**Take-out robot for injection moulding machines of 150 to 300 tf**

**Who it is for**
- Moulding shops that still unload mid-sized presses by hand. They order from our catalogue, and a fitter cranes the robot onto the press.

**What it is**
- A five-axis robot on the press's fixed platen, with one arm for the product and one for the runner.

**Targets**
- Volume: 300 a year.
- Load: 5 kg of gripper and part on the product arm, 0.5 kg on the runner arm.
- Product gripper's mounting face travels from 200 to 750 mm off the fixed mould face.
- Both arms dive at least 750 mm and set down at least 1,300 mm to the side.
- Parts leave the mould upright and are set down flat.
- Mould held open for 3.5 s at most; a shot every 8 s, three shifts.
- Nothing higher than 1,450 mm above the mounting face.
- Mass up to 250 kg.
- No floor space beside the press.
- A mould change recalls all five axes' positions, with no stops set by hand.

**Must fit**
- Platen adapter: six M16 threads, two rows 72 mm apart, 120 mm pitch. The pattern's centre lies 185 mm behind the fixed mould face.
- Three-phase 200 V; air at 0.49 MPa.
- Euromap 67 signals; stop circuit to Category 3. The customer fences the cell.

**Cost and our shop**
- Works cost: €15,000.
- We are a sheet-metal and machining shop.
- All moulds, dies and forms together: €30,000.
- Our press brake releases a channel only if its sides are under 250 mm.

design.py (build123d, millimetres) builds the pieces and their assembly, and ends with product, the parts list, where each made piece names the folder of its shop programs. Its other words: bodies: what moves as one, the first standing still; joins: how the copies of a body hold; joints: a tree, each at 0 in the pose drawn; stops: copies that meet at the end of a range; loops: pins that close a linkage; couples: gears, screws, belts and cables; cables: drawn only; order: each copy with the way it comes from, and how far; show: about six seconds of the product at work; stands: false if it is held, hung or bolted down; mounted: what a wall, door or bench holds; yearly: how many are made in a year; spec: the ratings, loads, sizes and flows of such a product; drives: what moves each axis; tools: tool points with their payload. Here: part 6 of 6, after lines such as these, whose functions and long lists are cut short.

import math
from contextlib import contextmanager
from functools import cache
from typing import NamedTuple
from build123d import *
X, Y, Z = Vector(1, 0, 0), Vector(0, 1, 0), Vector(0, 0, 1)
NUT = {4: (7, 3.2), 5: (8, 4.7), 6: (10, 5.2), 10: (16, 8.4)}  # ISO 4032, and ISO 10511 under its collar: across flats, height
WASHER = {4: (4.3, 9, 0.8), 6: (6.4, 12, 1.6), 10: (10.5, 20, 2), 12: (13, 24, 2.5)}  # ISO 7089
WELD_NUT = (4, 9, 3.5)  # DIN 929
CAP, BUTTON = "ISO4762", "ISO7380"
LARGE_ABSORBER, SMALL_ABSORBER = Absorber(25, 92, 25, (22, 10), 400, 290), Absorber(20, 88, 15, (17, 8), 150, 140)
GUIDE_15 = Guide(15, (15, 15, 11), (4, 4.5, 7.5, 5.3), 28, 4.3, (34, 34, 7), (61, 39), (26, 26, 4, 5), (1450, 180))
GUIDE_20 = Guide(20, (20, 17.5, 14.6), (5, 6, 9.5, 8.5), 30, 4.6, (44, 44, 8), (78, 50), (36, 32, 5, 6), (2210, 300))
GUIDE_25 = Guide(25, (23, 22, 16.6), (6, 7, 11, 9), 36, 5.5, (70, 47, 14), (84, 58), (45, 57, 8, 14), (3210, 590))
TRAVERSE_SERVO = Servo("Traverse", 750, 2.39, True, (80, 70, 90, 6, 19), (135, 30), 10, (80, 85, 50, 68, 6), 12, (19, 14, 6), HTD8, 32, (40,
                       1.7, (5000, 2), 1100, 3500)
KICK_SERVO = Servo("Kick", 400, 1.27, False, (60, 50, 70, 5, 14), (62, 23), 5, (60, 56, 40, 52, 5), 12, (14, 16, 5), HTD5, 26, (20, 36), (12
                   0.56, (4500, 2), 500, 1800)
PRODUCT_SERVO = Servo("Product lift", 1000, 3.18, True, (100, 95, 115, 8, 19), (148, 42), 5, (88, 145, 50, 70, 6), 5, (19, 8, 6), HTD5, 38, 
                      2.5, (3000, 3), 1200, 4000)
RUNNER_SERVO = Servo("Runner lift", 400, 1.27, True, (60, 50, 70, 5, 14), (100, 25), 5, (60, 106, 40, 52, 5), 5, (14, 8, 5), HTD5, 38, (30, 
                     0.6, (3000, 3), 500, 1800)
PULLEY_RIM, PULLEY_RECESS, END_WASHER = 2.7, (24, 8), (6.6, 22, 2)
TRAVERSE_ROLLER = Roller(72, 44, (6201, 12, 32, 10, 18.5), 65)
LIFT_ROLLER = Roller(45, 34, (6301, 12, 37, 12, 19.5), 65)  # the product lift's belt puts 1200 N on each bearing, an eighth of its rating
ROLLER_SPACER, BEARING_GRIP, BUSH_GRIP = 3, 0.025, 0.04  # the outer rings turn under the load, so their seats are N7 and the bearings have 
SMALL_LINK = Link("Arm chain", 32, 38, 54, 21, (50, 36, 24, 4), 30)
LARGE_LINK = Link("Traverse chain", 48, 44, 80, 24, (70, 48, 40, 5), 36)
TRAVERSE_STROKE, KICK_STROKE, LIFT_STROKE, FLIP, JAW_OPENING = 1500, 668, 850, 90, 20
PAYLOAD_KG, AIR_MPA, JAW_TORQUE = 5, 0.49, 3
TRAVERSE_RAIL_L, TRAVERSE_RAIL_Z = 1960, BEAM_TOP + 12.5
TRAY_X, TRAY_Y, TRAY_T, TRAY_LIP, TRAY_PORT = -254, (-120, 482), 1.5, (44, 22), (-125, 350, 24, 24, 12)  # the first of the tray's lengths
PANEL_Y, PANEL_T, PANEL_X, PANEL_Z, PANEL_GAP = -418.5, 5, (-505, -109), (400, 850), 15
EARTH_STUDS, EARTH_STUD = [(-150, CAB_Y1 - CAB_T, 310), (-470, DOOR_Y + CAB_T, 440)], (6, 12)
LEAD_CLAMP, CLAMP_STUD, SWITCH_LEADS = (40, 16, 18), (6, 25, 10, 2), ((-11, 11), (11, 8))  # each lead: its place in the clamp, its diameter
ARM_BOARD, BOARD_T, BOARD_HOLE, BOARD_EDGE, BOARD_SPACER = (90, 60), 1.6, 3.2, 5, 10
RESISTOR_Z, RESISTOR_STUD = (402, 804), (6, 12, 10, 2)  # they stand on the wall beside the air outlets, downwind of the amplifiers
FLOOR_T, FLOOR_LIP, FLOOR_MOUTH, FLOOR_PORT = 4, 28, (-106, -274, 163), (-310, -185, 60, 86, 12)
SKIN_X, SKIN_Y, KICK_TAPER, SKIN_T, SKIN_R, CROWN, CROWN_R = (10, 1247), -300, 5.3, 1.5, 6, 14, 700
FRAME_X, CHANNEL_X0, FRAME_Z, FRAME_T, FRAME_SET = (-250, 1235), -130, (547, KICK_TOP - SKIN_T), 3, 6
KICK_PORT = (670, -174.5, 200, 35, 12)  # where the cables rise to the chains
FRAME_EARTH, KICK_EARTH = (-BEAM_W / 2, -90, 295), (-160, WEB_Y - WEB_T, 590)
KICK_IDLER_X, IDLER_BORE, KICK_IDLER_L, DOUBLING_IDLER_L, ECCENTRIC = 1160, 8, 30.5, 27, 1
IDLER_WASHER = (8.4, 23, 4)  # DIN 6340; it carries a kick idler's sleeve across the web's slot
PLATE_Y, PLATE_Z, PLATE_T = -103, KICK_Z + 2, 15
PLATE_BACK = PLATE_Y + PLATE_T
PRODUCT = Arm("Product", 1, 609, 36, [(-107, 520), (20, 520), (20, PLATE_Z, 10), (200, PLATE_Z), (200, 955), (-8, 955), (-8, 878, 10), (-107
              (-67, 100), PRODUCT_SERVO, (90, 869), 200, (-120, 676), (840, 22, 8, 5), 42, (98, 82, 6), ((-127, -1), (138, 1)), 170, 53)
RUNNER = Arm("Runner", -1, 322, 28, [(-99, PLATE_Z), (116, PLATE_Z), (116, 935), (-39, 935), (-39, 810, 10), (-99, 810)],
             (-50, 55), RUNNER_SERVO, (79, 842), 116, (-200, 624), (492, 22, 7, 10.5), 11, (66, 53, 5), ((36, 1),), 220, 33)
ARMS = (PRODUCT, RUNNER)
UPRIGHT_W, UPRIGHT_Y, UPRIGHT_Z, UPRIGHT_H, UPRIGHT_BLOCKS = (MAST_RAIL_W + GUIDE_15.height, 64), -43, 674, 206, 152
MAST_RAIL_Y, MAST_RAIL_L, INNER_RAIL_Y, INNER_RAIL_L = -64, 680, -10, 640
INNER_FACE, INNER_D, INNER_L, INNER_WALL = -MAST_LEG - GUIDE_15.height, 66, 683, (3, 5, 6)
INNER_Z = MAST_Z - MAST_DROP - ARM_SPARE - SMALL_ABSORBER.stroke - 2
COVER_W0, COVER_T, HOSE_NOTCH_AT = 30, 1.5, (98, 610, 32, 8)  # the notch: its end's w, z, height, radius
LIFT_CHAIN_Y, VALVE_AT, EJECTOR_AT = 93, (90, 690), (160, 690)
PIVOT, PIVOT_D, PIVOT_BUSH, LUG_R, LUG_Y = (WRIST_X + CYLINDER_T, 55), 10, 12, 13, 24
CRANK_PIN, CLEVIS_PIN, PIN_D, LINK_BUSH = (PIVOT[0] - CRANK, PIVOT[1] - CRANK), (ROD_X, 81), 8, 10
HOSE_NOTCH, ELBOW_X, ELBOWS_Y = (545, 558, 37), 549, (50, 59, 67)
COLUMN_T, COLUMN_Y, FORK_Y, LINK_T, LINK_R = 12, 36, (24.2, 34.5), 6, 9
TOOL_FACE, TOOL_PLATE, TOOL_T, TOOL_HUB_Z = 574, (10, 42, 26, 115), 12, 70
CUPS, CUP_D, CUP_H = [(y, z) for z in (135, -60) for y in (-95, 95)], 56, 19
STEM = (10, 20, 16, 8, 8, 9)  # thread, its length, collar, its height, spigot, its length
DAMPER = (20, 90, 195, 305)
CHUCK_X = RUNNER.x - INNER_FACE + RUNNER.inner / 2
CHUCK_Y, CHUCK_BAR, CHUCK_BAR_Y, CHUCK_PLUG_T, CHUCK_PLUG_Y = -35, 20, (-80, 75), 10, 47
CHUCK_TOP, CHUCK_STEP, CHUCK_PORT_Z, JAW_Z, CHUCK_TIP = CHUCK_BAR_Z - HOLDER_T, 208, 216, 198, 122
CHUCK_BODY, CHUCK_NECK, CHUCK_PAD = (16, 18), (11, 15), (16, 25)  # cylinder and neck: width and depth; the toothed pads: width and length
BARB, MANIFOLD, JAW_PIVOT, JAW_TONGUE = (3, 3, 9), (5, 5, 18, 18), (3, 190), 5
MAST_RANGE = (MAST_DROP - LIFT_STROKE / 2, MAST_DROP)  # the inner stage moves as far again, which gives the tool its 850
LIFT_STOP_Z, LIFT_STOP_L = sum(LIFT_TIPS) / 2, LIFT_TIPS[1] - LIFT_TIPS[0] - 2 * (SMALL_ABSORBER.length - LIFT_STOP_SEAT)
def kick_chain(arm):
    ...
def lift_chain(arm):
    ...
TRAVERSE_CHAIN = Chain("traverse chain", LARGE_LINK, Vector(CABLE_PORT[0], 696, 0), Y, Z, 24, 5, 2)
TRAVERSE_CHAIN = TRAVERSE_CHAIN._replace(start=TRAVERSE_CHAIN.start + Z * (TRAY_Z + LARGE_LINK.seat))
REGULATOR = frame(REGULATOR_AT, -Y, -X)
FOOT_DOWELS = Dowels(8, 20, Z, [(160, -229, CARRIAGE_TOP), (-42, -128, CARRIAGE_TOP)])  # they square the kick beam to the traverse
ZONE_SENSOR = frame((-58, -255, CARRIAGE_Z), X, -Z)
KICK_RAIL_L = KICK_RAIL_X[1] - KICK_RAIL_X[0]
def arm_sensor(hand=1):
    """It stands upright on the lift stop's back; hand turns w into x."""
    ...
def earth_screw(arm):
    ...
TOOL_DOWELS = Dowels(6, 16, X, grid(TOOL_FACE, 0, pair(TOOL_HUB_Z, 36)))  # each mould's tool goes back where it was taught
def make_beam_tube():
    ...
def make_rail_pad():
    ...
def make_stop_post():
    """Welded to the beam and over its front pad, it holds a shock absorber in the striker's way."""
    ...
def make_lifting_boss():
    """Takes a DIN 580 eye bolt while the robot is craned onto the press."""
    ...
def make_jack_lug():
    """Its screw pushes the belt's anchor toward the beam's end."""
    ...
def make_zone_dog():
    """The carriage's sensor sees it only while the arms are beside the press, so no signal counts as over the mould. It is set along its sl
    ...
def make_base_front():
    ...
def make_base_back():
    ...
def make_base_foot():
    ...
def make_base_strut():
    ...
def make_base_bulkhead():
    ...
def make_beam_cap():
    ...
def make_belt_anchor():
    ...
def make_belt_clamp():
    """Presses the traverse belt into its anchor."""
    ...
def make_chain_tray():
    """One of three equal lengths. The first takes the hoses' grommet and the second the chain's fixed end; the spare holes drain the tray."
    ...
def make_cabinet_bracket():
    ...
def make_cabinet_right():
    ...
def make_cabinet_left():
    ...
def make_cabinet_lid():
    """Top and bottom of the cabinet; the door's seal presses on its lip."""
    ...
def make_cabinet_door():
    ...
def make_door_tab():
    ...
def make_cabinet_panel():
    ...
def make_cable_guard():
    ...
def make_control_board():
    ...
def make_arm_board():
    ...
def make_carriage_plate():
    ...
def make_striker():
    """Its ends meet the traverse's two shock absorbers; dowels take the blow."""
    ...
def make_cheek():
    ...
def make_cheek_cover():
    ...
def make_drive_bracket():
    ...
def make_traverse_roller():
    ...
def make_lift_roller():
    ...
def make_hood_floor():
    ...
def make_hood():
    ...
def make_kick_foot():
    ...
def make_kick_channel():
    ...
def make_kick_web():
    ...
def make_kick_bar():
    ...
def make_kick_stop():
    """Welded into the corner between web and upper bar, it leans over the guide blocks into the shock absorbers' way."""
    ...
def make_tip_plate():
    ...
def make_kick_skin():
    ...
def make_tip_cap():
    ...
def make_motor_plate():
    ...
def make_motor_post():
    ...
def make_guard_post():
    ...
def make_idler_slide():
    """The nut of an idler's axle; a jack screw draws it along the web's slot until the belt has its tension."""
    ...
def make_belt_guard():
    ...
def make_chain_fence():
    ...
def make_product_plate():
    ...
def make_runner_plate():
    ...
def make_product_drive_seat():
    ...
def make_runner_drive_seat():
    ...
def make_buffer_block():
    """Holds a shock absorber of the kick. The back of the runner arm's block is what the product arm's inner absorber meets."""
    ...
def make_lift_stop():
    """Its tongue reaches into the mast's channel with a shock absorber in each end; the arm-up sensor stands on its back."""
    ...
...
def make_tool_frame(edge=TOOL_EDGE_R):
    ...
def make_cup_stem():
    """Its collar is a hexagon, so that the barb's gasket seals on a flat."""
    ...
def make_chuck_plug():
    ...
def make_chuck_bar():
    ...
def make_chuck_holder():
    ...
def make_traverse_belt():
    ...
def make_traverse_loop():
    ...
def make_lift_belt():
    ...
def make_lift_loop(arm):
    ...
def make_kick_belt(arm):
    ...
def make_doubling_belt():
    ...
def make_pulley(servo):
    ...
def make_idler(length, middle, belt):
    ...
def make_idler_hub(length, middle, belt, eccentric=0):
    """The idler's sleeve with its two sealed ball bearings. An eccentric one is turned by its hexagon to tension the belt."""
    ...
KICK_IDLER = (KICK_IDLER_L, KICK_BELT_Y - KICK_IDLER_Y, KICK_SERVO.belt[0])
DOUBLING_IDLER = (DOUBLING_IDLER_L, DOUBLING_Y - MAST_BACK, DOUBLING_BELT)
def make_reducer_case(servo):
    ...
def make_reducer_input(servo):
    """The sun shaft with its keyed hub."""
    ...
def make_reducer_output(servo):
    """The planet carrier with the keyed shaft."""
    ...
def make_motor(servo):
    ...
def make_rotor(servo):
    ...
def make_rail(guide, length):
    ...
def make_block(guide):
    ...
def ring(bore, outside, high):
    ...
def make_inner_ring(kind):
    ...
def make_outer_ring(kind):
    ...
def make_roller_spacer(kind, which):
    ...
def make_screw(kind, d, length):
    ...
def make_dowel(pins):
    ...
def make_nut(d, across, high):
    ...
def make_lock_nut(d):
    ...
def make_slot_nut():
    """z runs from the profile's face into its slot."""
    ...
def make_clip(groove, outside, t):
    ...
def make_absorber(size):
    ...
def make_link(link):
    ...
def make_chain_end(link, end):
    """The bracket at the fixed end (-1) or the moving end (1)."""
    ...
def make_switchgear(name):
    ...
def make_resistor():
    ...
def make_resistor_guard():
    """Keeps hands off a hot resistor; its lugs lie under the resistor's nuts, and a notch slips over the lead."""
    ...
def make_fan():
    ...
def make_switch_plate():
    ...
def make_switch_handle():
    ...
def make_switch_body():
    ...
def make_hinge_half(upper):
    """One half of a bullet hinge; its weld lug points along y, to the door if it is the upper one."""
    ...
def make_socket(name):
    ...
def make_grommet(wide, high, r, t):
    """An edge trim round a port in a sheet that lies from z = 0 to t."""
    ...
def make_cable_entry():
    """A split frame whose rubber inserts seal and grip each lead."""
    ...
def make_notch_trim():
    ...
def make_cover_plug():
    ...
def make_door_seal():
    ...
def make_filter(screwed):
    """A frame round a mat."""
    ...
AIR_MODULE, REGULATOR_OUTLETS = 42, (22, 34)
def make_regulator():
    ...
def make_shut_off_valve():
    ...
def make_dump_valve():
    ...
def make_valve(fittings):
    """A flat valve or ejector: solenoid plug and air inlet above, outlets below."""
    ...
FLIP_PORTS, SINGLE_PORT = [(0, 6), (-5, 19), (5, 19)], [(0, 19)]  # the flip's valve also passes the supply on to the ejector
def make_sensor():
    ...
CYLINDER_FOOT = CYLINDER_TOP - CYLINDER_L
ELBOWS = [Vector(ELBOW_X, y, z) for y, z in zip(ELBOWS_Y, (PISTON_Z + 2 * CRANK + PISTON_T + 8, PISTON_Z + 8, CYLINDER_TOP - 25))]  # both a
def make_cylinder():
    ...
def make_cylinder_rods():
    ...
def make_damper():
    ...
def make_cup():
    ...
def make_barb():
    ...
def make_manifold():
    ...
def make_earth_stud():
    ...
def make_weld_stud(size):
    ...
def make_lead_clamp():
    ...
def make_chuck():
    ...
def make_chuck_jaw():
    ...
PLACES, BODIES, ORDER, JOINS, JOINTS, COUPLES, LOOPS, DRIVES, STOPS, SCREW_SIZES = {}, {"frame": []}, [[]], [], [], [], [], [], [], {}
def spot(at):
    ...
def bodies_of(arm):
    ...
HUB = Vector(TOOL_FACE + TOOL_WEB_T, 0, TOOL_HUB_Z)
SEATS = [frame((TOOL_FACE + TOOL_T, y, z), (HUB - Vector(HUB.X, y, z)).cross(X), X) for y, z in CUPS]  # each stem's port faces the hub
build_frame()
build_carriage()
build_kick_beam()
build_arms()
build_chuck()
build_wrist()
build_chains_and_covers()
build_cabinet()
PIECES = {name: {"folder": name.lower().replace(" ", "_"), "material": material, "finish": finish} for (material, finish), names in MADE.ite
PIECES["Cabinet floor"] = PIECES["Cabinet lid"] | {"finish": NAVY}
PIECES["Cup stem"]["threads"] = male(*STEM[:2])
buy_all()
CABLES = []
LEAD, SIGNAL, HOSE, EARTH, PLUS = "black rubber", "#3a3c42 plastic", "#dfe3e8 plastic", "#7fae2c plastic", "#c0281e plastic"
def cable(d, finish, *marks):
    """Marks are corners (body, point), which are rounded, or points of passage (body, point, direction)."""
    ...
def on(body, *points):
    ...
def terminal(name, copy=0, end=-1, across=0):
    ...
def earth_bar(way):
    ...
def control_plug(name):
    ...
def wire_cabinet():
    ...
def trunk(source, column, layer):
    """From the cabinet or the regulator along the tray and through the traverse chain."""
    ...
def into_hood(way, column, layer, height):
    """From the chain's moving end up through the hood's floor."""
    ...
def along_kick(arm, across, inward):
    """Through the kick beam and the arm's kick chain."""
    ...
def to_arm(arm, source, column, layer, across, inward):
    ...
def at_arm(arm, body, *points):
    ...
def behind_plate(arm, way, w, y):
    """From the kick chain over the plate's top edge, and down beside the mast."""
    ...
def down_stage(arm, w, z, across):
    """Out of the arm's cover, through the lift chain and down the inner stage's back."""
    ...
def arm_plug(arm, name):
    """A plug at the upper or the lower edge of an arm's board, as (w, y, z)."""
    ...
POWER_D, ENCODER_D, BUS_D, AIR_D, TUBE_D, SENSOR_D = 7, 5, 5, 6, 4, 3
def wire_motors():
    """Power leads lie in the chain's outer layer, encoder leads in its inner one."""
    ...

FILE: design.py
def wire_arm(arm):
    kick, _, stage = bodies_of(arm)
    layer, (valve_w, valve_z), port_z = 6 * arm.hand, VALVE_AT, HOSE_NOTCH_AT[1]
    over, inlet_y = UPRIGHT_Z + UPRIGHT_H / 2 + 22, PLATE_BACK + 18

    def lead(d, finish, *points):
        cable(d, finish, *at_arm(arm, kick, *points))

    def leave(name, by=19):
        w, y, z = arm_plug(arm, name)
        return [(w, y, z), (w, y, z + math.copysign(by, z - UPRIGHT_Z))]

    def round_board(name, z):
        """From a plug to the height z in front of the board's edge."""
        start = leave(name)
        w, _, turn = start[1]
        return start + ([(w + 10, -59, turn), (w + 10, -59, z)] if (turn - UPRIGHT_Z) * (z - UPRIGHT_Z) < 0 else [])
    outlet = (REGULATOR * Pos(-1.5 * AIR_MODULE - 14, 10, REGULATOR_OUTLETS[arm.hand > 0])).position
    way = behind_plate(arm, to_arm(arm, outlet, 7, layer, 0, -3), 25, inlet_y + 6)
    cable(AIR_D, HOSE, *way, *at_arm(arm, kick, (valve_w, inlet_y, over), (valve_w, inlet_y, valve_z + 34)))
    way = behind_plate(arm, to_arm(arm, control_plug(f"{arm.name.lower()} arm"), 5, layer, 8, -3), 24, -54)
    w, y, z = arm_plug(arm, "bus")
    tail = [(w + 6, -52, over), (w + 6, -52, z + 40), (w, y, z + 20)] if z > UPRIGHT_Z else [(w + 10, -58.5, over), (w + 10, -58.5, z - 22), (w, y, z - 22)]
    cable(BUS_D, SIGNAL, *way, *at_arm(arm, kick, *tail, (w, y, z)))
    lead(SENSOR_D, SIGNAL, *round_board("valve", valve_z + 52), (valve_w, PLATE_BACK + 6, valve_z + 52), (valve_w, PLATE_BACK + 6, valve_z + 34))

    def hose(w, y, z, across, *end, d=TUBE_D):
        cable(d, HOSE, *at_arm(arm, kick, (w, y, valve_z - 34), (w, y, z), *[(88, 20, z)] * (w > RUNNER.cover)), *down_stage(arm, min(w, 88), z, across), *end)
    w, y, z = arm_plug(arm, "gripper")
    start = leave("gripper")[:1] + [(w, y, port_z + 10)] if z < UPRIGHT_Z else leave("gripper") + [(w + 8, 24, z + 19), (w + 8, 24, port_z + 6)]
    signal = at_arm(arm, kick, *start) + down_stage(arm, start[-1][0], start[-1][2], -14)
    if arm is RUNNER:
        def to_chuck(side):
            """Round the bar, under the holder and down the chuck's back."""
            x, y, near, back, under = CHUCK_X + side * (RUNNER.inner / 2 + 3), INNER_D / 2 + 4, CHUCK_X + side * 3, CHUCK_Y + CHUCK_BODY[1] / 2, CHUCK_TOP - 10
            return on(stage, (x, y, INNER_Z + 10), (x, y, under), (near, back + 14, under), (near, back + 14, CHUCK_PORT_Z), (near, back, CHUCK_PORT_Z))
        hose(valve_w, PLATE_BACK + 19, port_z, 0, *to_chuck(1))
        cable(SENSOR_D, SIGNAL, *signal, *to_chuck(-1))
        return

    def down_notch(x, y, z):
        return on(stage, (x, y, INNER_Z + 20), (x, y, z))
    cable(SENSOR_D, SIGNAL, *signal, *down_notch(*ELBOWS[2]))
    hose(valve_w - 5, PLATE_BACK + 19, port_z, 7, *down_notch(*ELBOWS[0]))
    hose(valve_w + 5, PLATE_BACK + 19, port_z, 14, *down_notch(*ELBOWS[1]))
    w, z = EJECTOR_AT
    lead(TUBE_D, HOSE, (valve_w, PLATE_BACK + 6, valve_z - 34), (valve_w, PLATE_BACK + 6, valve_z - 54), (w - 32, inlet_y, z - 54), (w - 32, inlet_y, z + 54), (w, inlet_y, z + 54), (w, inlet_y, z + 34))
    lead(SENSOR_D, SIGNAL, *leave("ejector"), (w, -50, z + 70), (w, PLATE_BACK + 6, z + 70), (w, PLATE_BACK + 6, z + 34))
    nose = HUB + X * (MANIFOLD[3] - 5)
    hose(w, PLATE_BACK + 19, port_z - 8, 0, *down_notch(ELBOW_X + 2, HOSE_NOTCH[2] + 4, CYLINDER_FOOT - 10), (stage, (PIVOT[0], 56, PIVOT[1] + 45), -Z),
         ("flip", (TOOL_FACE - 6, 62, PIVOT[1] + 9), X), ("flip", nose + Y * 38, -Y), ("flip", nose + Y * MANIFOLD[2] / 2, -Y), d=AIR_D)
    for seat in SEATS:
        inward = Plane(seat).y_dir
        barb, side = seat.position + X * STEM[3] / 2 + inward * (STEM[2] / 2 + BARB[2]), Y * math.copysign(1, seat.position.Y)
        knee = nose + side * 30 + Z * math.copysign(22, seat.position.Z - HUB.Z)
        cable(TUBE_D, HOSE, *on("flip", nose + (knee - nose).normalized() * MANIFOLD[2] / 2, knee + X * 2, barb + inward * 16, barb))
    way, middle = behind_plate(arm, to_arm(arm, terminal("Damper amplifier"), 6, layer, 8, 5), 19, -50), PIVOT[0] + COLUMN_T + DAMPER[0] / 2
    cable(BUS_D, SIGNAL, *way, *at_arm(arm, kick, (76, -54, over), (76, -59, valve_z + 30), (76, -59, port_z - 6)), *down_stage(arm, 76, port_z - 6, -7),
          *down_notch(HOSE_NOTCH[1] - 3, 55, DAMPER[3]), *on(stage, (middle, 63, DAMPER[3] - 40), (middle, DAMPER[1] / 2, DAMPER[3] - 40)))


def wire_earth():
    """One lead to the kick frame's stud, and from there one to each arm's plate."""
    stud = Vector(KICK_EARTH) - Y * EARTH_STUD[1]
    way = into_hood(trunk(earth_bar(2), 6, -6), 6, -6, stud.Z)
    cable(4, EARTH, *way, *on("traverse", (stud.X, way[-1][1][1], stud.Z), stud))
    for arm in ARMS:
        way, (w, y, z) = along_kick(arm, 0, 5), earth_screw(arm).heads[0]
        x, y0, z0 = way[-1][1]
        cable(4, EARTH, *on("traverse", stud, (stud.X, way[0][1][1], stud.Z)), *way,
              *at_arm(arm, bodies_of(arm)[0], (arm.hand * (x - arm.x) - 24, y0, z0), (w - 24, y - 30, z + 3), (w, y, z + 3)))


def wire_safety_sensors():
    """Each has a lead of its own to the safety unit."""
    way = trunk(terminal("Safety unit", 0, -1, 9), 7, 14)
    (x, _, z), end = way[-1][1], (ZONE_SENSOR * Pos(-6, 10, 6)).position
    cable(SENSOR_D, SIGNAL, *way, *on("traverse", (x, end.Y, z), end))
    for column, arm in enumerate(ARMS, 5):
        way = to_arm(arm, terminal("Safety unit", 0, -1, 6 * column - 39), column, 14, -15, -3)
        (x, y, z), head = way[-1][1], (Pos(0, 0, LIFT_STOP_Z) * arm_sensor() * Pos(0, 16, 6)).position
        w, over, beside = min(corner[0] for corner in arm.plate), LIFT_STOP_Z + LIFT_STOP_L / 2 + 20, PLATE_BACK + 4
        cable(SENSOR_D, SIGNAL, *way, *at_arm(arm, bodies_of(arm)[0], (arm.hand * (x - arm.x) - 16, y, z), (w, PLATE_Y - 20, z), (w, beside, z), (w, beside, over),
                                              (w, head.Y, over), (head.X, head.Y, over - 12), head))


wire_cabinet()
wire_motors()
wire_arm(PRODUCT)
wire_arm(RUNNER)
wire_earth()
wire_safety_sensors()


# ================================================================ one take-out cycle

def cycle(stations):
    """Runs from station to station in steps of one chain link, so that the chains roll with the axes."""
    chains = {"traverse": (TRAVERSE_CHAIN, 1)}
    for arm in ARMS:
        kick, lift, _ = bodies_of(arm)
        chains |= {kick: (kick_chain(arm), arm.hand), lift: (lift_chain(arm), 2)}
    now, steps = dict.fromkeys([*chains, "flip", "jaw"], 0), []
    for seconds, goal in stations:
        start = dict(now)
        count = max(1, *[math.ceil(abs((goal.get(name, now[name]) - now[name]) * ratio) / chain.link.pitch) for name, (chain, ratio) in chains.items()])
        for k in range(1, count + 1):
            share = k / count
            now |= {name: start[name] + (value - start[name]) * share for name, value in goal.items()}
            move = dict(now)
            for name, (chain, ratio) in chains.items():
                bent = zip(chain.turns(now[name] * ratio), chain.turns())
                move |= {f"{chain.name} {link}": turn - drawn for link, (turn, drawn) in enumerate(bent, 1) if 2 < link < chain.links}
            steps.append({"move": {name: round(value, 3) for name, value in move.items()}, "seconds": round(seconds / count, 3), "steady": True})
    return steps


def lifts(height):
    return {"product lift": height, "runner lift": height}


SHOW = cycle([
    (0.8, {**lifts(-260), "jaw": JAW_OPENING}),  # into the open mould
    (0.5, {"product kick": 150, "runner kick": -90}),  # onto the part and the runner
    (0.2, {"jaw": 0}),
    (0.5, {"product kick": 20, "runner kick": -20}),  # both are drawn off
    (1.0, lifts(MAST_RANGE[1])),
    (1.8, {"traverse": 1300, "flip": FLIP, "product kick": 330}),  # out along the beam
    (0.8, lifts(-120)),
    (0.4, {"jaw": JAW_OPENING}),  # both are let go
])


def copies(name, piece):
    return [place * piece for place in PLACES[name]]


if __name__ == "__main__":
    assembly = Compound(children=[
        *copies("Base foot", make_base_foot()),  # Base foot
        *copies("Base front", make_base_front()),  # Base front
        *copies("Base back", make_base_back()),  # Base back
        *copies("Base bulkhead", make_base_bulkhead()),  # Base bulkhead
        *copies("Base strut", make_base_strut()),  # Base strut
        *copies("Beam tube", make_beam_tube()),  # Beam tube
        *copies("Jack lug", make_jack_lug()),  # Jack lug
        *copies("Rail pad", make_rail_pad()),  # Rail pad
        *copies("Lifting boss", make_lifting_boss()),  # Lifting boss
        *copies("Zone dog", make_zone_dog()),  # Zone dog
        *copies("Cabinet bracket", make_cabinet_bracket()),  # Cabinet bracket
        *copies("Belt anchor", make_belt_anchor()),  # Belt anchor
        *copies("Belt clamp", make_belt_clamp()),  # Belt clamp
        *copies("Stop post", make_stop_post()),  # Stop post
        *copies("Beam cap", make_beam_cap()),  # Beam cap
        *copies("Chain tray", make_chain_tray()),  # Chain tray
        *copies("Cheek", make_cheek()),  # Cheek
        *copies("Carriage plate", make_carriage_plate()),  # Carriage plate
        *copies("Striker", make_striker()),  # Striker
        *copies("Hood floor", make_hood_floor()),  # Hood floor
        *copies("Drive bracket", make_drive_bracket()),  # Drive bracket
        *copies("Traverse roller", make_traverse_roller()),  # Traverse roller
        *copies("Cheek cover", make_cheek_cover()),  # Cheek cover
        *copies("Kick channel", make_kick_channel()),  # Kick channel
        *copies("Kick web", make_kick_web()),  # Kick web
        *copies("Kick foot", make_kick_foot()),  # Kick foot
        *copies("Tip plate", make_tip_plate()),  # Tip plate
        *copies("Kick bar", make_kick_bar()),  # Kick bar
        *copies("Kick stop", make_kick_stop()),  # Kick stop
        *copies("Idler slide", make_idler_slide()),  # Idler slide
        *copies("Motor post", make_motor_post()),  # Motor post
        *copies("Motor plate", make_motor_plate()),  # Motor plate
        *copies("Kick clamp", make_kick_clamp()),  # Kick clamp
        *copies("Kick jaw", make_kick_jaw()),  # Kick jaw
        *copies("Guard post", make_guard_post()),  # Guard post
        *copies("Belt guard", make_belt_guard()),  # Belt guard
        *copies("Kick skin", make_kick_skin()),  # Kick skin
        *copies("Tip cap", make_tip_cap()),  # Tip cap
        *copies("Chain fence", make_chain_fence()),  # Chain fence
        *copies("Runner plate", make_runner_plate()),  # Runner plate
        *copies("Lift stop", make_lift_stop()),  # Lift stop
        *copies("Buffer block", make_buffer_block()),  # Buffer block
        *copies("Runner drive seat", make_runner_drive_seat()),  # Runner drive seat
        *copies("Upright", make_upright()),  # Upright
        *copies("Lift roller", make_lift_roller()),  # Lift roller
        *copies("Runner mast", make_runner_mast()),  # Runner mast
        *copies("Mast striker", make_mast_striker()),  # Mast striker
        *copies("Rail stop", make_rail_stop()),  # Rail stop
        *copies("Stage catch", make_stage_catch()),  # Stage catch
        *copies("Runner stage", make_runner_stage()),  # Runner stage
        *copies("Moving clamp", make_moving_clamp()),  # Moving clamp
        *copies("Chain hanger", make_chain_hanger()),  # Chain hanger
        *copies("Stage dog", make_stage_dog()),  # Stage dog
        *copies("Doubling jaw", make_doubling_jaw()),  # Doubling jaw
        *copies("Fixed clamp", make_fixed_clamp()),  # Fixed clamp
        *copies("Lift anchor", make_lift_anchor()),  # Lift anchor
        *copies("Lift clamp", make_lift_clamp()),  # Lift clamp
        *copies("Pulley guard", make_pulley_guard()),  # Pulley guard
        *copies("Mast foot", make_mast_foot()),  # Mast foot
        *copies("Outrigger", make_outrigger()),  # Outrigger
        *copies("Arm board", make_arm_board()),  # Arm board
        *copies("Chain shelf", make_chain_shelf()),  # Chain shelf
        *copies("Chain guard", make_chain_guard()),  # Chain guard
        *copies("Product plate", make_product_plate()),  # Product plate
        *copies("Product drive seat", make_product_drive_seat()),  # Product drive seat
        *copies("Product mast", make_product_mast()),  # Product mast
        *copies("Product stage", make_product_stage()),  # Product stage
        *copies("Chuck bar", make_chuck_bar()),  # Chuck bar
        *copies("Chuck plug", make_chuck_plug()),  # Chuck plug
        *copies("Chuck holder", make_chuck_holder()),  # Chuck holder
        *copies("Wrist cap", make_wrist_cap()),  # Wrist cap
        *copies("Clevis", make_clevis()),  # Clevis
        *copies("Wrist column", make_wrist_column()),  # Wrist column
        *copies("Tool bracket", make_tool_bracket()),  # Tool bracket
        *copies("Pivot pin", make_pivot_pin()),  # Pivot pin
        *copies("Wrist link", make_wrist_link()),  # Wrist link
        *copies("Link pin", make_link_pin()),  # Link pin
        *copies("Tool frame", make_tool_frame()),  # Tool frame
        *copies("Cup stem", make_cup_stem()),  # Cup stem
        *copies("Product cover", make_product_cover()),  # Product cover
        *copies("Cover side", make_cover_side()),  # Cover side
        *copies("Runner cover", make_runner_cover()),  # Runner cover
        *copies("Hood", make_hood()),  # Hood
        *copies("Cabinet right", make_cabinet_right()),  # Cabinet right
        *copies("Cabinet left", make_cabinet_left()),  # Cabinet left
        *copies("Cabinet floor", make_cabinet_lid()),  # Cabinet floor
        *copies("Cabinet lid", make_cabinet_lid()),  # Cabinet lid
        *copies("Door tab", make_door_tab()),  # Door tab
        *copies("Cable guard", make_cable_guard()),  # Cable guard
        *copies("Cabinet panel", make_cabinet_panel()),  # Cabinet panel
        *copies("Resistor guard", make_resistor_guard()),  # Resistor guard
        *copies("Control board", make_control_board()),  # Control board
        *copies("Cabinet door", make_cabinet_door()),  # Cabinet door
        *copies("Earth stud", make_earth_stud()),  # Earth stud
        *copies("Cabinet earth stud", make_earth_stud()),  # Cabinet earth stud
        *copies("Nut M6", make_nut(6, *NUT[6])),  # Nut M6
        *copies("Dowel 8x20", make_dowel(FOOT_DOWELS)),  # Dowel 8x20
        *copies("Dowel 6x16", make_dowel(TOOL_DOWELS)),  # Dowel 6x16
        *copies("Washer M4", ring(*WASHER[4])),  # Washer M4
        *copies("Traverse rail", make_rail(GUIDE_25, TRAVERSE_RAIL_L)),  # Traverse rail
        *copies("Traverse block", make_block(GUIDE_25)),  # Traverse block
        *copies("Nyloc nut M10", make_lock_nut(10)),  # Nyloc nut M10
        *copies("Traverse belt", make_traverse_belt()),  # Traverse belt
        *copies("Washer M6", ring(*WASHER[6])),  # Washer M6
        *copies("Nyloc nut M6", make_lock_nut(6)),  # Nyloc nut M6
        *copies("Buffer", make_absorber(LARGE_ABSORBER)),  # Buffer
        *copies("Thin nut M6", make_nut(6, 10, 3)),  # Thin nut M6
        *copies("Tray grommet", make_grommet(*TRAY_PORT[2:], TRAY_T)),  # Tray grommet
        *copies("Filter regulator", make_regulator()),  # Filter regulator
        *copies("Shut-off valve", make_shut_off_valve()),  # Shut-off valve
        *copies("Dump valve", make_dump_valve()),  # Dump valve
        *copies("Sensor", make_sensor()),  # Sensor
        *copies("Floor grommet", make_grommet(*FLOOR_PORT[2:], FLOOR_T)),  # Floor grommet
        *copies("Sleeve 6201", make_roller_spacer(TRAVERSE_ROLLER, "Sleeve")),  # Sleeve 6201
        *copies("Bearing 6201 outer ring", make_outer_ring(TRAVERSE_ROLLER)),  # Bearing 6201 outer ring
        *copies("Bearing 6201 inner ring", make_inner_ring(TRAVERSE_ROLLER)),  # Bearing 6201 inner ring
        *copies("Washer M12", ring(*WASHER[12])),  # Washer M12
        *copies("Shim 12", make_roller_spacer(TRAVERSE_ROLLER, "Shim")),  # Shim 12
        *copies("Spacer 12", make_roller_spacer(TRAVERSE_ROLLER, "Spacer")),  # Spacer 12
        *copies("Traverse reducer", make_reducer_case(TRAVERSE_SERVO)),  # Traverse reducer
        *copies("Traverse reducer input", make_reducer_input(TRAVERSE_SERVO)),  # Traverse reducer input
        *copies("Traverse reducer output", make_reducer_output(TRAVERSE_SERVO)),  # Traverse reducer output
        *copies("Traverse pulley", make_pulley(TRAVERSE_SERVO)),  # Traverse pulley
        *copies("End washer", ring(*END_WASHER)),  # End washer
        *copies("Traverse motor", make_motor(TRAVERSE_SERVO)),  # Traverse motor
        *copies("Traverse rotor", make_rotor(TRAVERSE_SERVO)),  # Traverse rotor
        *copies("Traverse belt loop", make_traverse_loop()),  # Traverse belt loop
        *copies("Weld nut", make_nut(*WELD_NUT)),  # Weld nut
        *copies("Kick rail", make_rail(GUIDE_20, KICK_RAIL_L)),  # Kick rail
        *copies("Kick block", make_block(GUIDE_20)),  # Kick block
        *copies("Kick reducer", make_reducer_case(KICK_SERVO)),  # Kick reducer
        *copies("Kick reducer input", make_reducer_input(KICK_SERVO)),  # Kick reducer input
        *copies("Kick reducer output", make_reducer_output(KICK_SERVO)),  # Kick reducer output
        *copies("Kick pulley", make_pulley(KICK_SERVO)),  # Kick pulley
        *copies("Kick motor", make_motor(KICK_SERVO)),  # Kick motor
        *copies("Kick rotor", make_rotor(KICK_SERVO)),  # Kick rotor
        *copies("Idler washer", ring(*IDLER_WASHER)),  # Idler washer
        *copies("Kick idler", make_idler(*KICK_IDLER)),  # Kick idler
        *copies("Kick idler hub", make_idler_hub(*KICK_IDLER)),  # Kick idler hub
        *copies("Product kick belt", make_kick_belt(PRODUCT)),  # Product kick belt
        *copies("Runner kick belt", make_kick_belt(RUNNER)),  # Runner kick belt
        *copies("Kick grommet", make_grommet(*KICK_PORT[2:], SKIN_T + FRAME_T)),  # Kick grommet
        *copies("Lift buffer", make_absorber(SMALL_ABSORBER)),  # Lift buffer
        *copies("Sleeve 6301", make_roller_spacer(LIFT_ROLLER, "Sleeve")),  # Sleeve 6301
        *copies("Bearing 6301 outer ring", make_outer_ring(LIFT_ROLLER)),  # Bearing 6301 outer ring
        *copies("Bearing 6301 inner ring", make_inner_ring(LIFT_ROLLER)),  # Bearing 6301 inner ring
        *copies("Washer M10", ring(*WASHER[10])),  # Washer M10
        *copies("Runner lift reducer", make_reducer_case(RUNNER_SERVO)),  # Runner lift reducer
        *copies("Runner lift reducer input", make_reducer_input(RUNNER_SERVO)),  # Runner lift reducer input
        *copies("Runner lift reducer output", make_reducer_output(RUNNER_SERVO)),  # Runner lift reducer output
        *copies("Lift pulley", make_pulley(PRODUCT_SERVO)),  # Lift pulley
        *copies("Runner pulley", make_pulley(RUNNER_SERVO)),  # Runner pulley

        *copies("Runner lift motor", make_motor(RUNNER_SERVO)),  # Runner lift motor
        *copies("Runner lift rotor", make_rotor(RUNNER_SERVO)),  # Runner lift rotor
        *copies("Mast rail", make_rail(GUIDE_15, MAST_RAIL_L)),  # Mast rail
        *copies("Mast block", make_block(GUIDE_15)),  # Mast block
        *copies("Stage rail", make_rail(GUIDE_15, INNER_RAIL_L)),  # Stage rail
        *copies("Stage block", make_block(GUIDE_15)),  # Stage block
        *copies("Doubling idler", make_idler(*DOUBLING_IDLER)),  # Doubling idler
        *copies("Doubling idler hub", make_idler_hub(*DOUBLING_IDLER, ECCENTRIC)),  # Doubling idler hub
        *copies("Doubling belt", make_doubling_belt()),  # Doubling belt
        *copies("Lift belt", make_lift_belt()),  # Lift belt
        *copies("Runner belt loop", make_lift_loop(RUNNER)),  # Runner belt loop
        *copies("Chuck valve", make_valve(SINGLE_PORT)),  # Chuck valve
        *copies("Board spacer", ring(BOARD_HOLE, 6, BOARD_SPACER)),  # Board spacer
        *copies("Product lift reducer", make_reducer_case(PRODUCT_SERVO)),  # Product lift reducer
        *copies("Product lift reducer input", make_reducer_input(PRODUCT_SERVO)),  # Product lift reducer input
        *copies("Product lift reducer output", make_reducer_output(PRODUCT_SERVO)),  # Product lift reducer output
        *copies("Product lift motor", make_motor(PRODUCT_SERVO)),  # Product lift motor
        *copies("Product lift rotor", make_rotor(PRODUCT_SERVO)),  # Product lift rotor
        *copies("Product belt loop", make_lift_loop(PRODUCT)),  # Product belt loop
        *copies("Flip valve", make_valve(FLIP_PORTS)),  # Flip valve
        *copies("Ejector", make_valve(SINGLE_PORT)),  # Ejector
        *copies("Arm buffer", make_absorber(SMALL_ABSORBER)),  # Arm buffer
        *copies("Slot nut", make_slot_nut()),  # Slot nut
        *copies("Chuck", make_chuck()),  # Chuck
        *copies("Chuck jaw", make_chuck_jaw()),  # Chuck jaw
        *copies("Flip cylinder", make_cylinder()),  # Flip cylinder
        *copies("Flip cylinder rods", make_cylinder_rods()),  # Flip cylinder rods
        *copies("Link bush", ring(PIN_D, LINK_BUSH + BUSH_GRIP, 10)),  # Link bush
        *copies("Pivot bush", ring(PIVOT_D, PIVOT_BUSH + BUSH_GRIP, 15)),  # Pivot bush
        *copies("Damper", make_damper()),  # Damper
        *copies("Clip 8", make_clip(8, 16, 1)),  # Clip 8
        *copies("Clip 6", make_clip(6, 12, 0.7)),  # Clip 6
        *copies("Manifold", make_manifold()),  # Manifold
        *copies("Thin nut M10", make_nut(10, 16, 5)),  # Thin nut M10
        *copies("Hose barb", make_barb()),  # Hose barb
        *copies("Suction cup", make_cup()),  # Suction cup
        *copies("Traverse chain fixed end", make_chain_end(LARGE_LINK, -1)),  # Traverse chain fixed end
        *copies("Traverse chain moving end", make_chain_end(LARGE_LINK, 1)),  # Traverse chain moving end
        *copies("Traverse chain link", make_link(LARGE_LINK)),  # Traverse chain link
        *copies("Nyloc nut M5", make_lock_nut(5)),  # Nyloc nut M5
        *copies("Arm chain fixed end", make_chain_end(SMALL_LINK, -1)),  # Arm chain fixed end
        *copies("Arm chain moving end", make_chain_end(SMALL_LINK, 1)),  # Arm chain moving end
        *copies("Arm chain link", make_link(SMALL_LINK)),  # Arm chain link
        *copies("Cover grommet", make_notch_trim()),  # Cover grommet
        *copies("Cover plug", make_cover_plug()),  # Cover plug
        *copies("Hinge pin half", make_hinge_half(False)),  # Hinge pin half
        *copies("Clamp stud", make_weld_stud(CLAMP_STUD)),  # Clamp stud
        *copies("Resistor stud", make_weld_stud(RESISTOR_STUD)),  # Resistor stud
        *copies("Lead clamp", make_lead_clamp()),  # Lead clamp
        *copies("Cabinet grommet", make_cable_entry()),  # Cabinet grommet
        *copies("Supply gland", make_socket("Supply gland")),  # Supply gland
        *copies("Lock nut M25", make_nut(25, 30, 4)),  # Lock nut M25
        *copies("Press socket", make_socket("Press socket")),  # Press socket
        *copies("Lock nut M40", make_nut(40, 45, 4)),  # Lock nut M40
        *copies("Pendant socket", make_socket("Pendant socket")),  # Pendant socket
        *copies("Fence socket", make_socket("Fence socket")),  # Fence socket
        *copies("Lock nut M20", make_nut(20, 25, 4)),  # Lock nut M20
        *copies("Nyloc nut M4", make_lock_nut(4)),  # Nyloc nut M4
        *copies("Panel spacer", ring(6.4, 12, PANEL_GAP)),  # Panel spacer
        *copies("Large amplifier", make_switchgear("Large amplifier")),  # Large amplifier
        *copies("Small amplifier", make_switchgear("Small amplifier")),  # Small amplifier
        *copies("Braking resistor", make_resistor()),  # Braking resistor
        *copies("Power supply", make_switchgear("Power supply")),  # Power supply
        *copies("Safety unit", make_switchgear("Safety unit")),  # Safety unit
        *copies("Safety relay", make_switchgear("Safety relay")),  # Safety relay
        *copies("Damper amplifier", make_switchgear("Damper amplifier")),  # Damper amplifier
        *copies("Breaker", make_switchgear("Breaker")),  # Breaker
        *copies("Line filter", make_switchgear("Line filter")),  # Line filter
        *copies("Contactor", make_switchgear("Contactor")),  # Contactor
        *copies("Terminal block", make_switchgear("Terminal block")),  # Terminal block
        *copies("Fan", make_fan()),  # Fan
        *copies("Fan filter", make_filter(True)),  # Fan filter
        *copies("Outlet filter", make_filter(False)),  # Outlet filter
        *copies("Door seal", make_door_seal()),  # Door seal
        *copies("Hinge socket half", make_hinge_half(True)),  # Hinge socket half
        *copies("Main switch plate", make_switch_plate()),  # Main switch plate
        *copies("Main switch handle", make_switch_handle()),  # Main switch handle
        *copies("Main switch body", make_switch_body()),  # Main switch body
        *copies("Button screw M3x6", make_screw(BUTTON, 3, 6)),  # Button screw M3x6
        *copies("Button screw M3x8", make_screw(BUTTON, 3, 8)),  # Button screw M3x8
        *copies("Button screw M4x6", make_screw(BUTTON, 4, 6)),  # Button screw M4x6
        *copies("Button screw M4x8", make_screw(BUTTON, 4, 8)),  # Button screw M4x8
        *copies("Button screw M4x10", make_screw(BUTTON, 4, 10)),  # Button screw M4x10
        *copies("Button screw M4x12", make_screw(BUTTON, 4, 12)),  # Button screw M4x12
        *copies("Button screw M4x16", make_screw(BUTTON, 4, 16)),  # Button screw M4x16
        *copies("Button screw M4x20", make_screw(BUTTON, 4, 20)),  # Button screw M4x20
        *copies("Button screw M4x45", make_screw(BUTTON, 4, 45)),  # Button screw M4x45
        *copies("Button screw M5x8", make_screw(BUTTON, 5, 8)),  # Button screw M5x8
        *copies("Button screw M5x12", make_screw(BUTTON, 5, 12)),  # Button screw M5x12
        *copies("Button screw M5x16", make_screw(BUTTON, 5, 16)),  # Button screw M5x16
        *copies("Button screw M6x16", make_screw(BUTTON, 6, 16)),  # Button screw M6x16
        *copies("Button screw M6x30", make_screw(BUTTON, 6, 30)),  # Button screw M6x30
        *copies("Button screw M8x20", make_screw(BUTTON, 8, 20)),  # Button screw M8x20
        *copies("Button screw M8x40", make_screw(BUTTON, 8, 40)),  # Button screw M8x40
        *copies("Button screw M8x50", make_screw(BUTTON, 8, 50)),  # Button screw M8x50
        *copies("Cap screw M3x10", make_screw(CAP, 3, 10)),  # Cap screw M3x10
        *copies("Cap screw M3x12", make_screw(CAP, 3, 12)),  # Cap screw M3x12
        *copies("Cap screw M3x16", make_screw(CAP, 3, 16)),  # Cap screw M3x16
        *copies("Cap screw M4x8", make_screw(CAP, 4, 8)),  # Cap screw M4x8
        *copies("Cap screw M4x10", make_screw(CAP, 4, 10)),  # Cap screw M4x10
        *copies("Cap screw M4x12", make_screw(CAP, 4, 12)),  # Cap screw M4x12
        *copies("Cap screw M4x16", make_screw(CAP, 4, 16)),  # Cap screw M4x16
        *copies("Cap screw M4x22", make_screw(CAP, 4, 22)),  # Cap screw M4x22
        *copies("Cap screw M4x25", make_screw(CAP, 4, 25)),  # Cap screw M4x25
        *copies("Cap screw M4x30", make_screw(CAP, 4, 30)),  # Cap screw M4x30
        *copies("Cap screw M4x40", make_screw(CAP, 4, 40)),  # Cap screw M4x40
        *copies("Cap screw M5x10", make_screw(CAP, 5, 10)),  # Cap screw M5x10
        *copies("Cap screw M5x12", make_screw(CAP, 5, 12)),  # Cap screw M5x12
        *copies("Cap screw M5x14", make_screw(CAP, 5, 14)),  # Cap screw M5x14
        *copies("Cap screw M5x16", make_screw(CAP, 5, 16)),  # Cap screw M5x16
        *copies("Cap screw M5x20", make_screw(CAP, 5, 20)),  # Cap screw M5x20
        *copies("Cap screw M5x50", make_screw(CAP, 5, 50)),  # Cap screw M5x50
        *copies("Cap screw M6x10", make_screw(CAP, 6, 10)),  # Cap screw M6x10
        *copies("Cap screw M6x14", make_screw(CAP, 6, 14)),  # Cap screw M6x14
        *copies("Cap screw M6x16", make_screw(CAP, 6, 16)),  # Cap screw M6x16
        *copies("Cap screw M6x20", make_screw(CAP, 6, 20)),  # Cap screw M6x20
        *copies("Cap screw M6x25", make_screw(CAP, 6, 25)),  # Cap screw M6x25
        *copies("Cap screw M6x30", make_screw(CAP, 6, 30)),  # Cap screw M6x30
        *copies("Cap screw M6x35", make_screw(CAP, 6, 35)),  # Cap screw M6x35
        *copies("Cap screw M6x50", make_screw(CAP, 6, 50)),  # Cap screw M6x50
        *copies("Cap screw M6x70", make_screw(CAP, 6, 70)),  # Cap screw M6x70
        *copies("Cap screw M8x16", make_screw(CAP, 8, 16)),  # Cap screw M8x16
        *copies("Cap screw M8x20", make_screw(CAP, 8, 20)),  # Cap screw M8x20
        *copies("Cap screw M8x25", make_screw(CAP, 8, 25)),  # Cap screw M8x25
        *copies("Cap screw M8x30", make_screw(CAP, 8, 30)),  # Cap screw M8x30
        *copies("Cap screw M8x35", make_screw(CAP, 8, 35)),  # Cap screw M8x35
        *copies("Cap screw M10x30", make_screw(CAP, 10, 30)),  # Cap screw M10x30
        *copies("Cap screw M10x40", make_screw(CAP, 10, 40)),  # Cap screw M10x40
        *copies("Cap screw M12x65", make_screw(CAP, 12, 65)),  # Cap screw M12x65
    ])

product = {
    "name": "Five-axis take-out robot",
    "yearly": 300,
    "pieces": PIECES,
    "bodies": BODIES,
    "joins": JOINS,
    "joints": JOINTS,
    "stops": STOPS,
    "loops": LOOPS,
    "couples": COUPLES,
    "drives": DRIVES,
    "tools": [{"on": "Tool bracket-1", "at": spot((TOOL_FACE + TOOL_T + STEM[3] + CUP_H, 0, TOOL_HUB_Z)), "payload_kg": PAYLOAD_KG},
              {"on": "Chuck-1", "at": spot((CHUCK_X, CHUCK_Y, CHUCK_TIP)), "payload_kg": 0.5}],
    # Rails
    #   200 V, three phases, 10 A: supply gland (11 mm lead) > main switch 25 A > breaker 16 A > line filter > two contactors in series > terminal block (8 mm leads).
    #   24 V, 10 A: the power supply behind the line filter; it feeds the control board (fused 2 A), the safety unit, its relay, the contactors' coils, the dump valve, the damper,
    #     and the amplifiers' logic and brake outputs, which so stay alive when the contactors open.
    #   3.3 V: a step-down module on each board.
    #   Earth: the supply's core goes to the terminal block's bar; from there to a stud each on the cabinet, its door, the beam and the kick frame,
    #     on to a screw in each arm's plate, and by a core in each motor lead.
    # Motors; each has a 7 mm power lead (4 x 0.75 mm2, and a thin pair where there is a brake) and a 5 mm encoder lead, both from its amplifier
    #   Product lift, 1 kW, 5.7 A, 17 A peak, brake 0.8 A: Large amplifier-1 (18 A peak, brake output); traverse chain, kick beam, product kick chain.
    #   Traverse, 750 W, 4.4 A, 8.8 A peak, brake 0.4 A: Large amplifier-2 (brake output); traverse chain.
    #   Runner lift, 400 W, 2.7 A, 8.1 A peak, brake 0.3 A: Small amplifier-1 (8.4 A peak, brake output); traverse chain, kick beam, runner kick chain.
    #   Runner kick and product kick, 400 W, 2.7 A, 5.4 A peak: Small amplifier-2 and -3; traverse chain.
    #   All five amplifiers share one DC link (6 mm leads), and each large one switches a braking resistor: 600 W in all, for the 180 W of a 6 s cycle.
    #   Damper, 24 V 1.3 A, with its accelerometer: damper amplifier; a 5 mm lead through the traverse, kick and lift chains.
    # Control board
    #   CAN to the amplifiers (4 mm); CAN and 24 V to each arm board (5 mm); RS-485 to the pendant socket (7 mm); Euromap 67's plain signals to the press socket (8 mm).
    #   Opto inputs from the safety unit: running allowed, and mould area free. Two fans, 0.17 A each: a red and a black lead each.
    # Arm boards, by 3 mm leads; both arms have the same board, and the runner arm leaves the ejector's plug free
    #   Outputs: both coils of the flip's or the chuck's valve, the ejector's suction and release. Opto inputs: vacuum, the flip's two reed switches or the chuck's grip sensor.
    # Stop circuit, two channels
    #   Inputs of the safety unit: the pendant's stop button and enabling switch (over the control board, by copper alone), the press's stop and guard (6 mm),
    #     the gate of the cell's fence (fence socket, 5 mm), the encoders' speeds (4 mm) and the pressure switch (3 mm).
    #   A stop first has the amplifiers brake every axis at full torque, which takes the traverse 0.25 s and 0.27 m. After 0.4 s, or at once if an axis doesn't slow, the unit
    #     opens the safe torque off loop and both contactors: the traverse's and the lifts' brakes close, and the dynamic brakes short all five motors, as they do when power fails.
    #   A stop also drops both channels of the dump valve (4 mm), which vents the air to both arms.
    #   The safety relay gives the press its potential-free contacts (6 mm): the robot's stop (A1/C1, A2/C2) and mould area free (A3/C3). The last closes only while both
    #     arm-up sensors see their inner stages, or the zone sensor sees the carriage beside the press; the control board's leave to shut the mould (A6) passes through it too.
    #     The three sensors have their own 3 mm leads to the safety unit, and a broken lead reads as not free.
    #   The robot works inside the cell's interlocked fence, which is the guard of its arms, belts and pulleys; the fence and the pendant aren't drawn.
    # Air, 0.49 MPa: lockable shut-off valve > filter regulator > dump valve > a 6 mm hose to each arm's valve > 4 mm tubes to the flip cylinder, the chuck and the ejector;
    #   from that a 6 mm hose to the manifold, and 4 mm tubes to the four cups. Without current or air, check valves keep wrist, chuck and vacuum as they are.
    "cables": CABLES,
    "order": ORDER[0],
    "show": SHOW,
    "stands": False,
    "mounted": ["Base foot-1"],
    "spec": {"grams": 250000, "volts": 200},
}
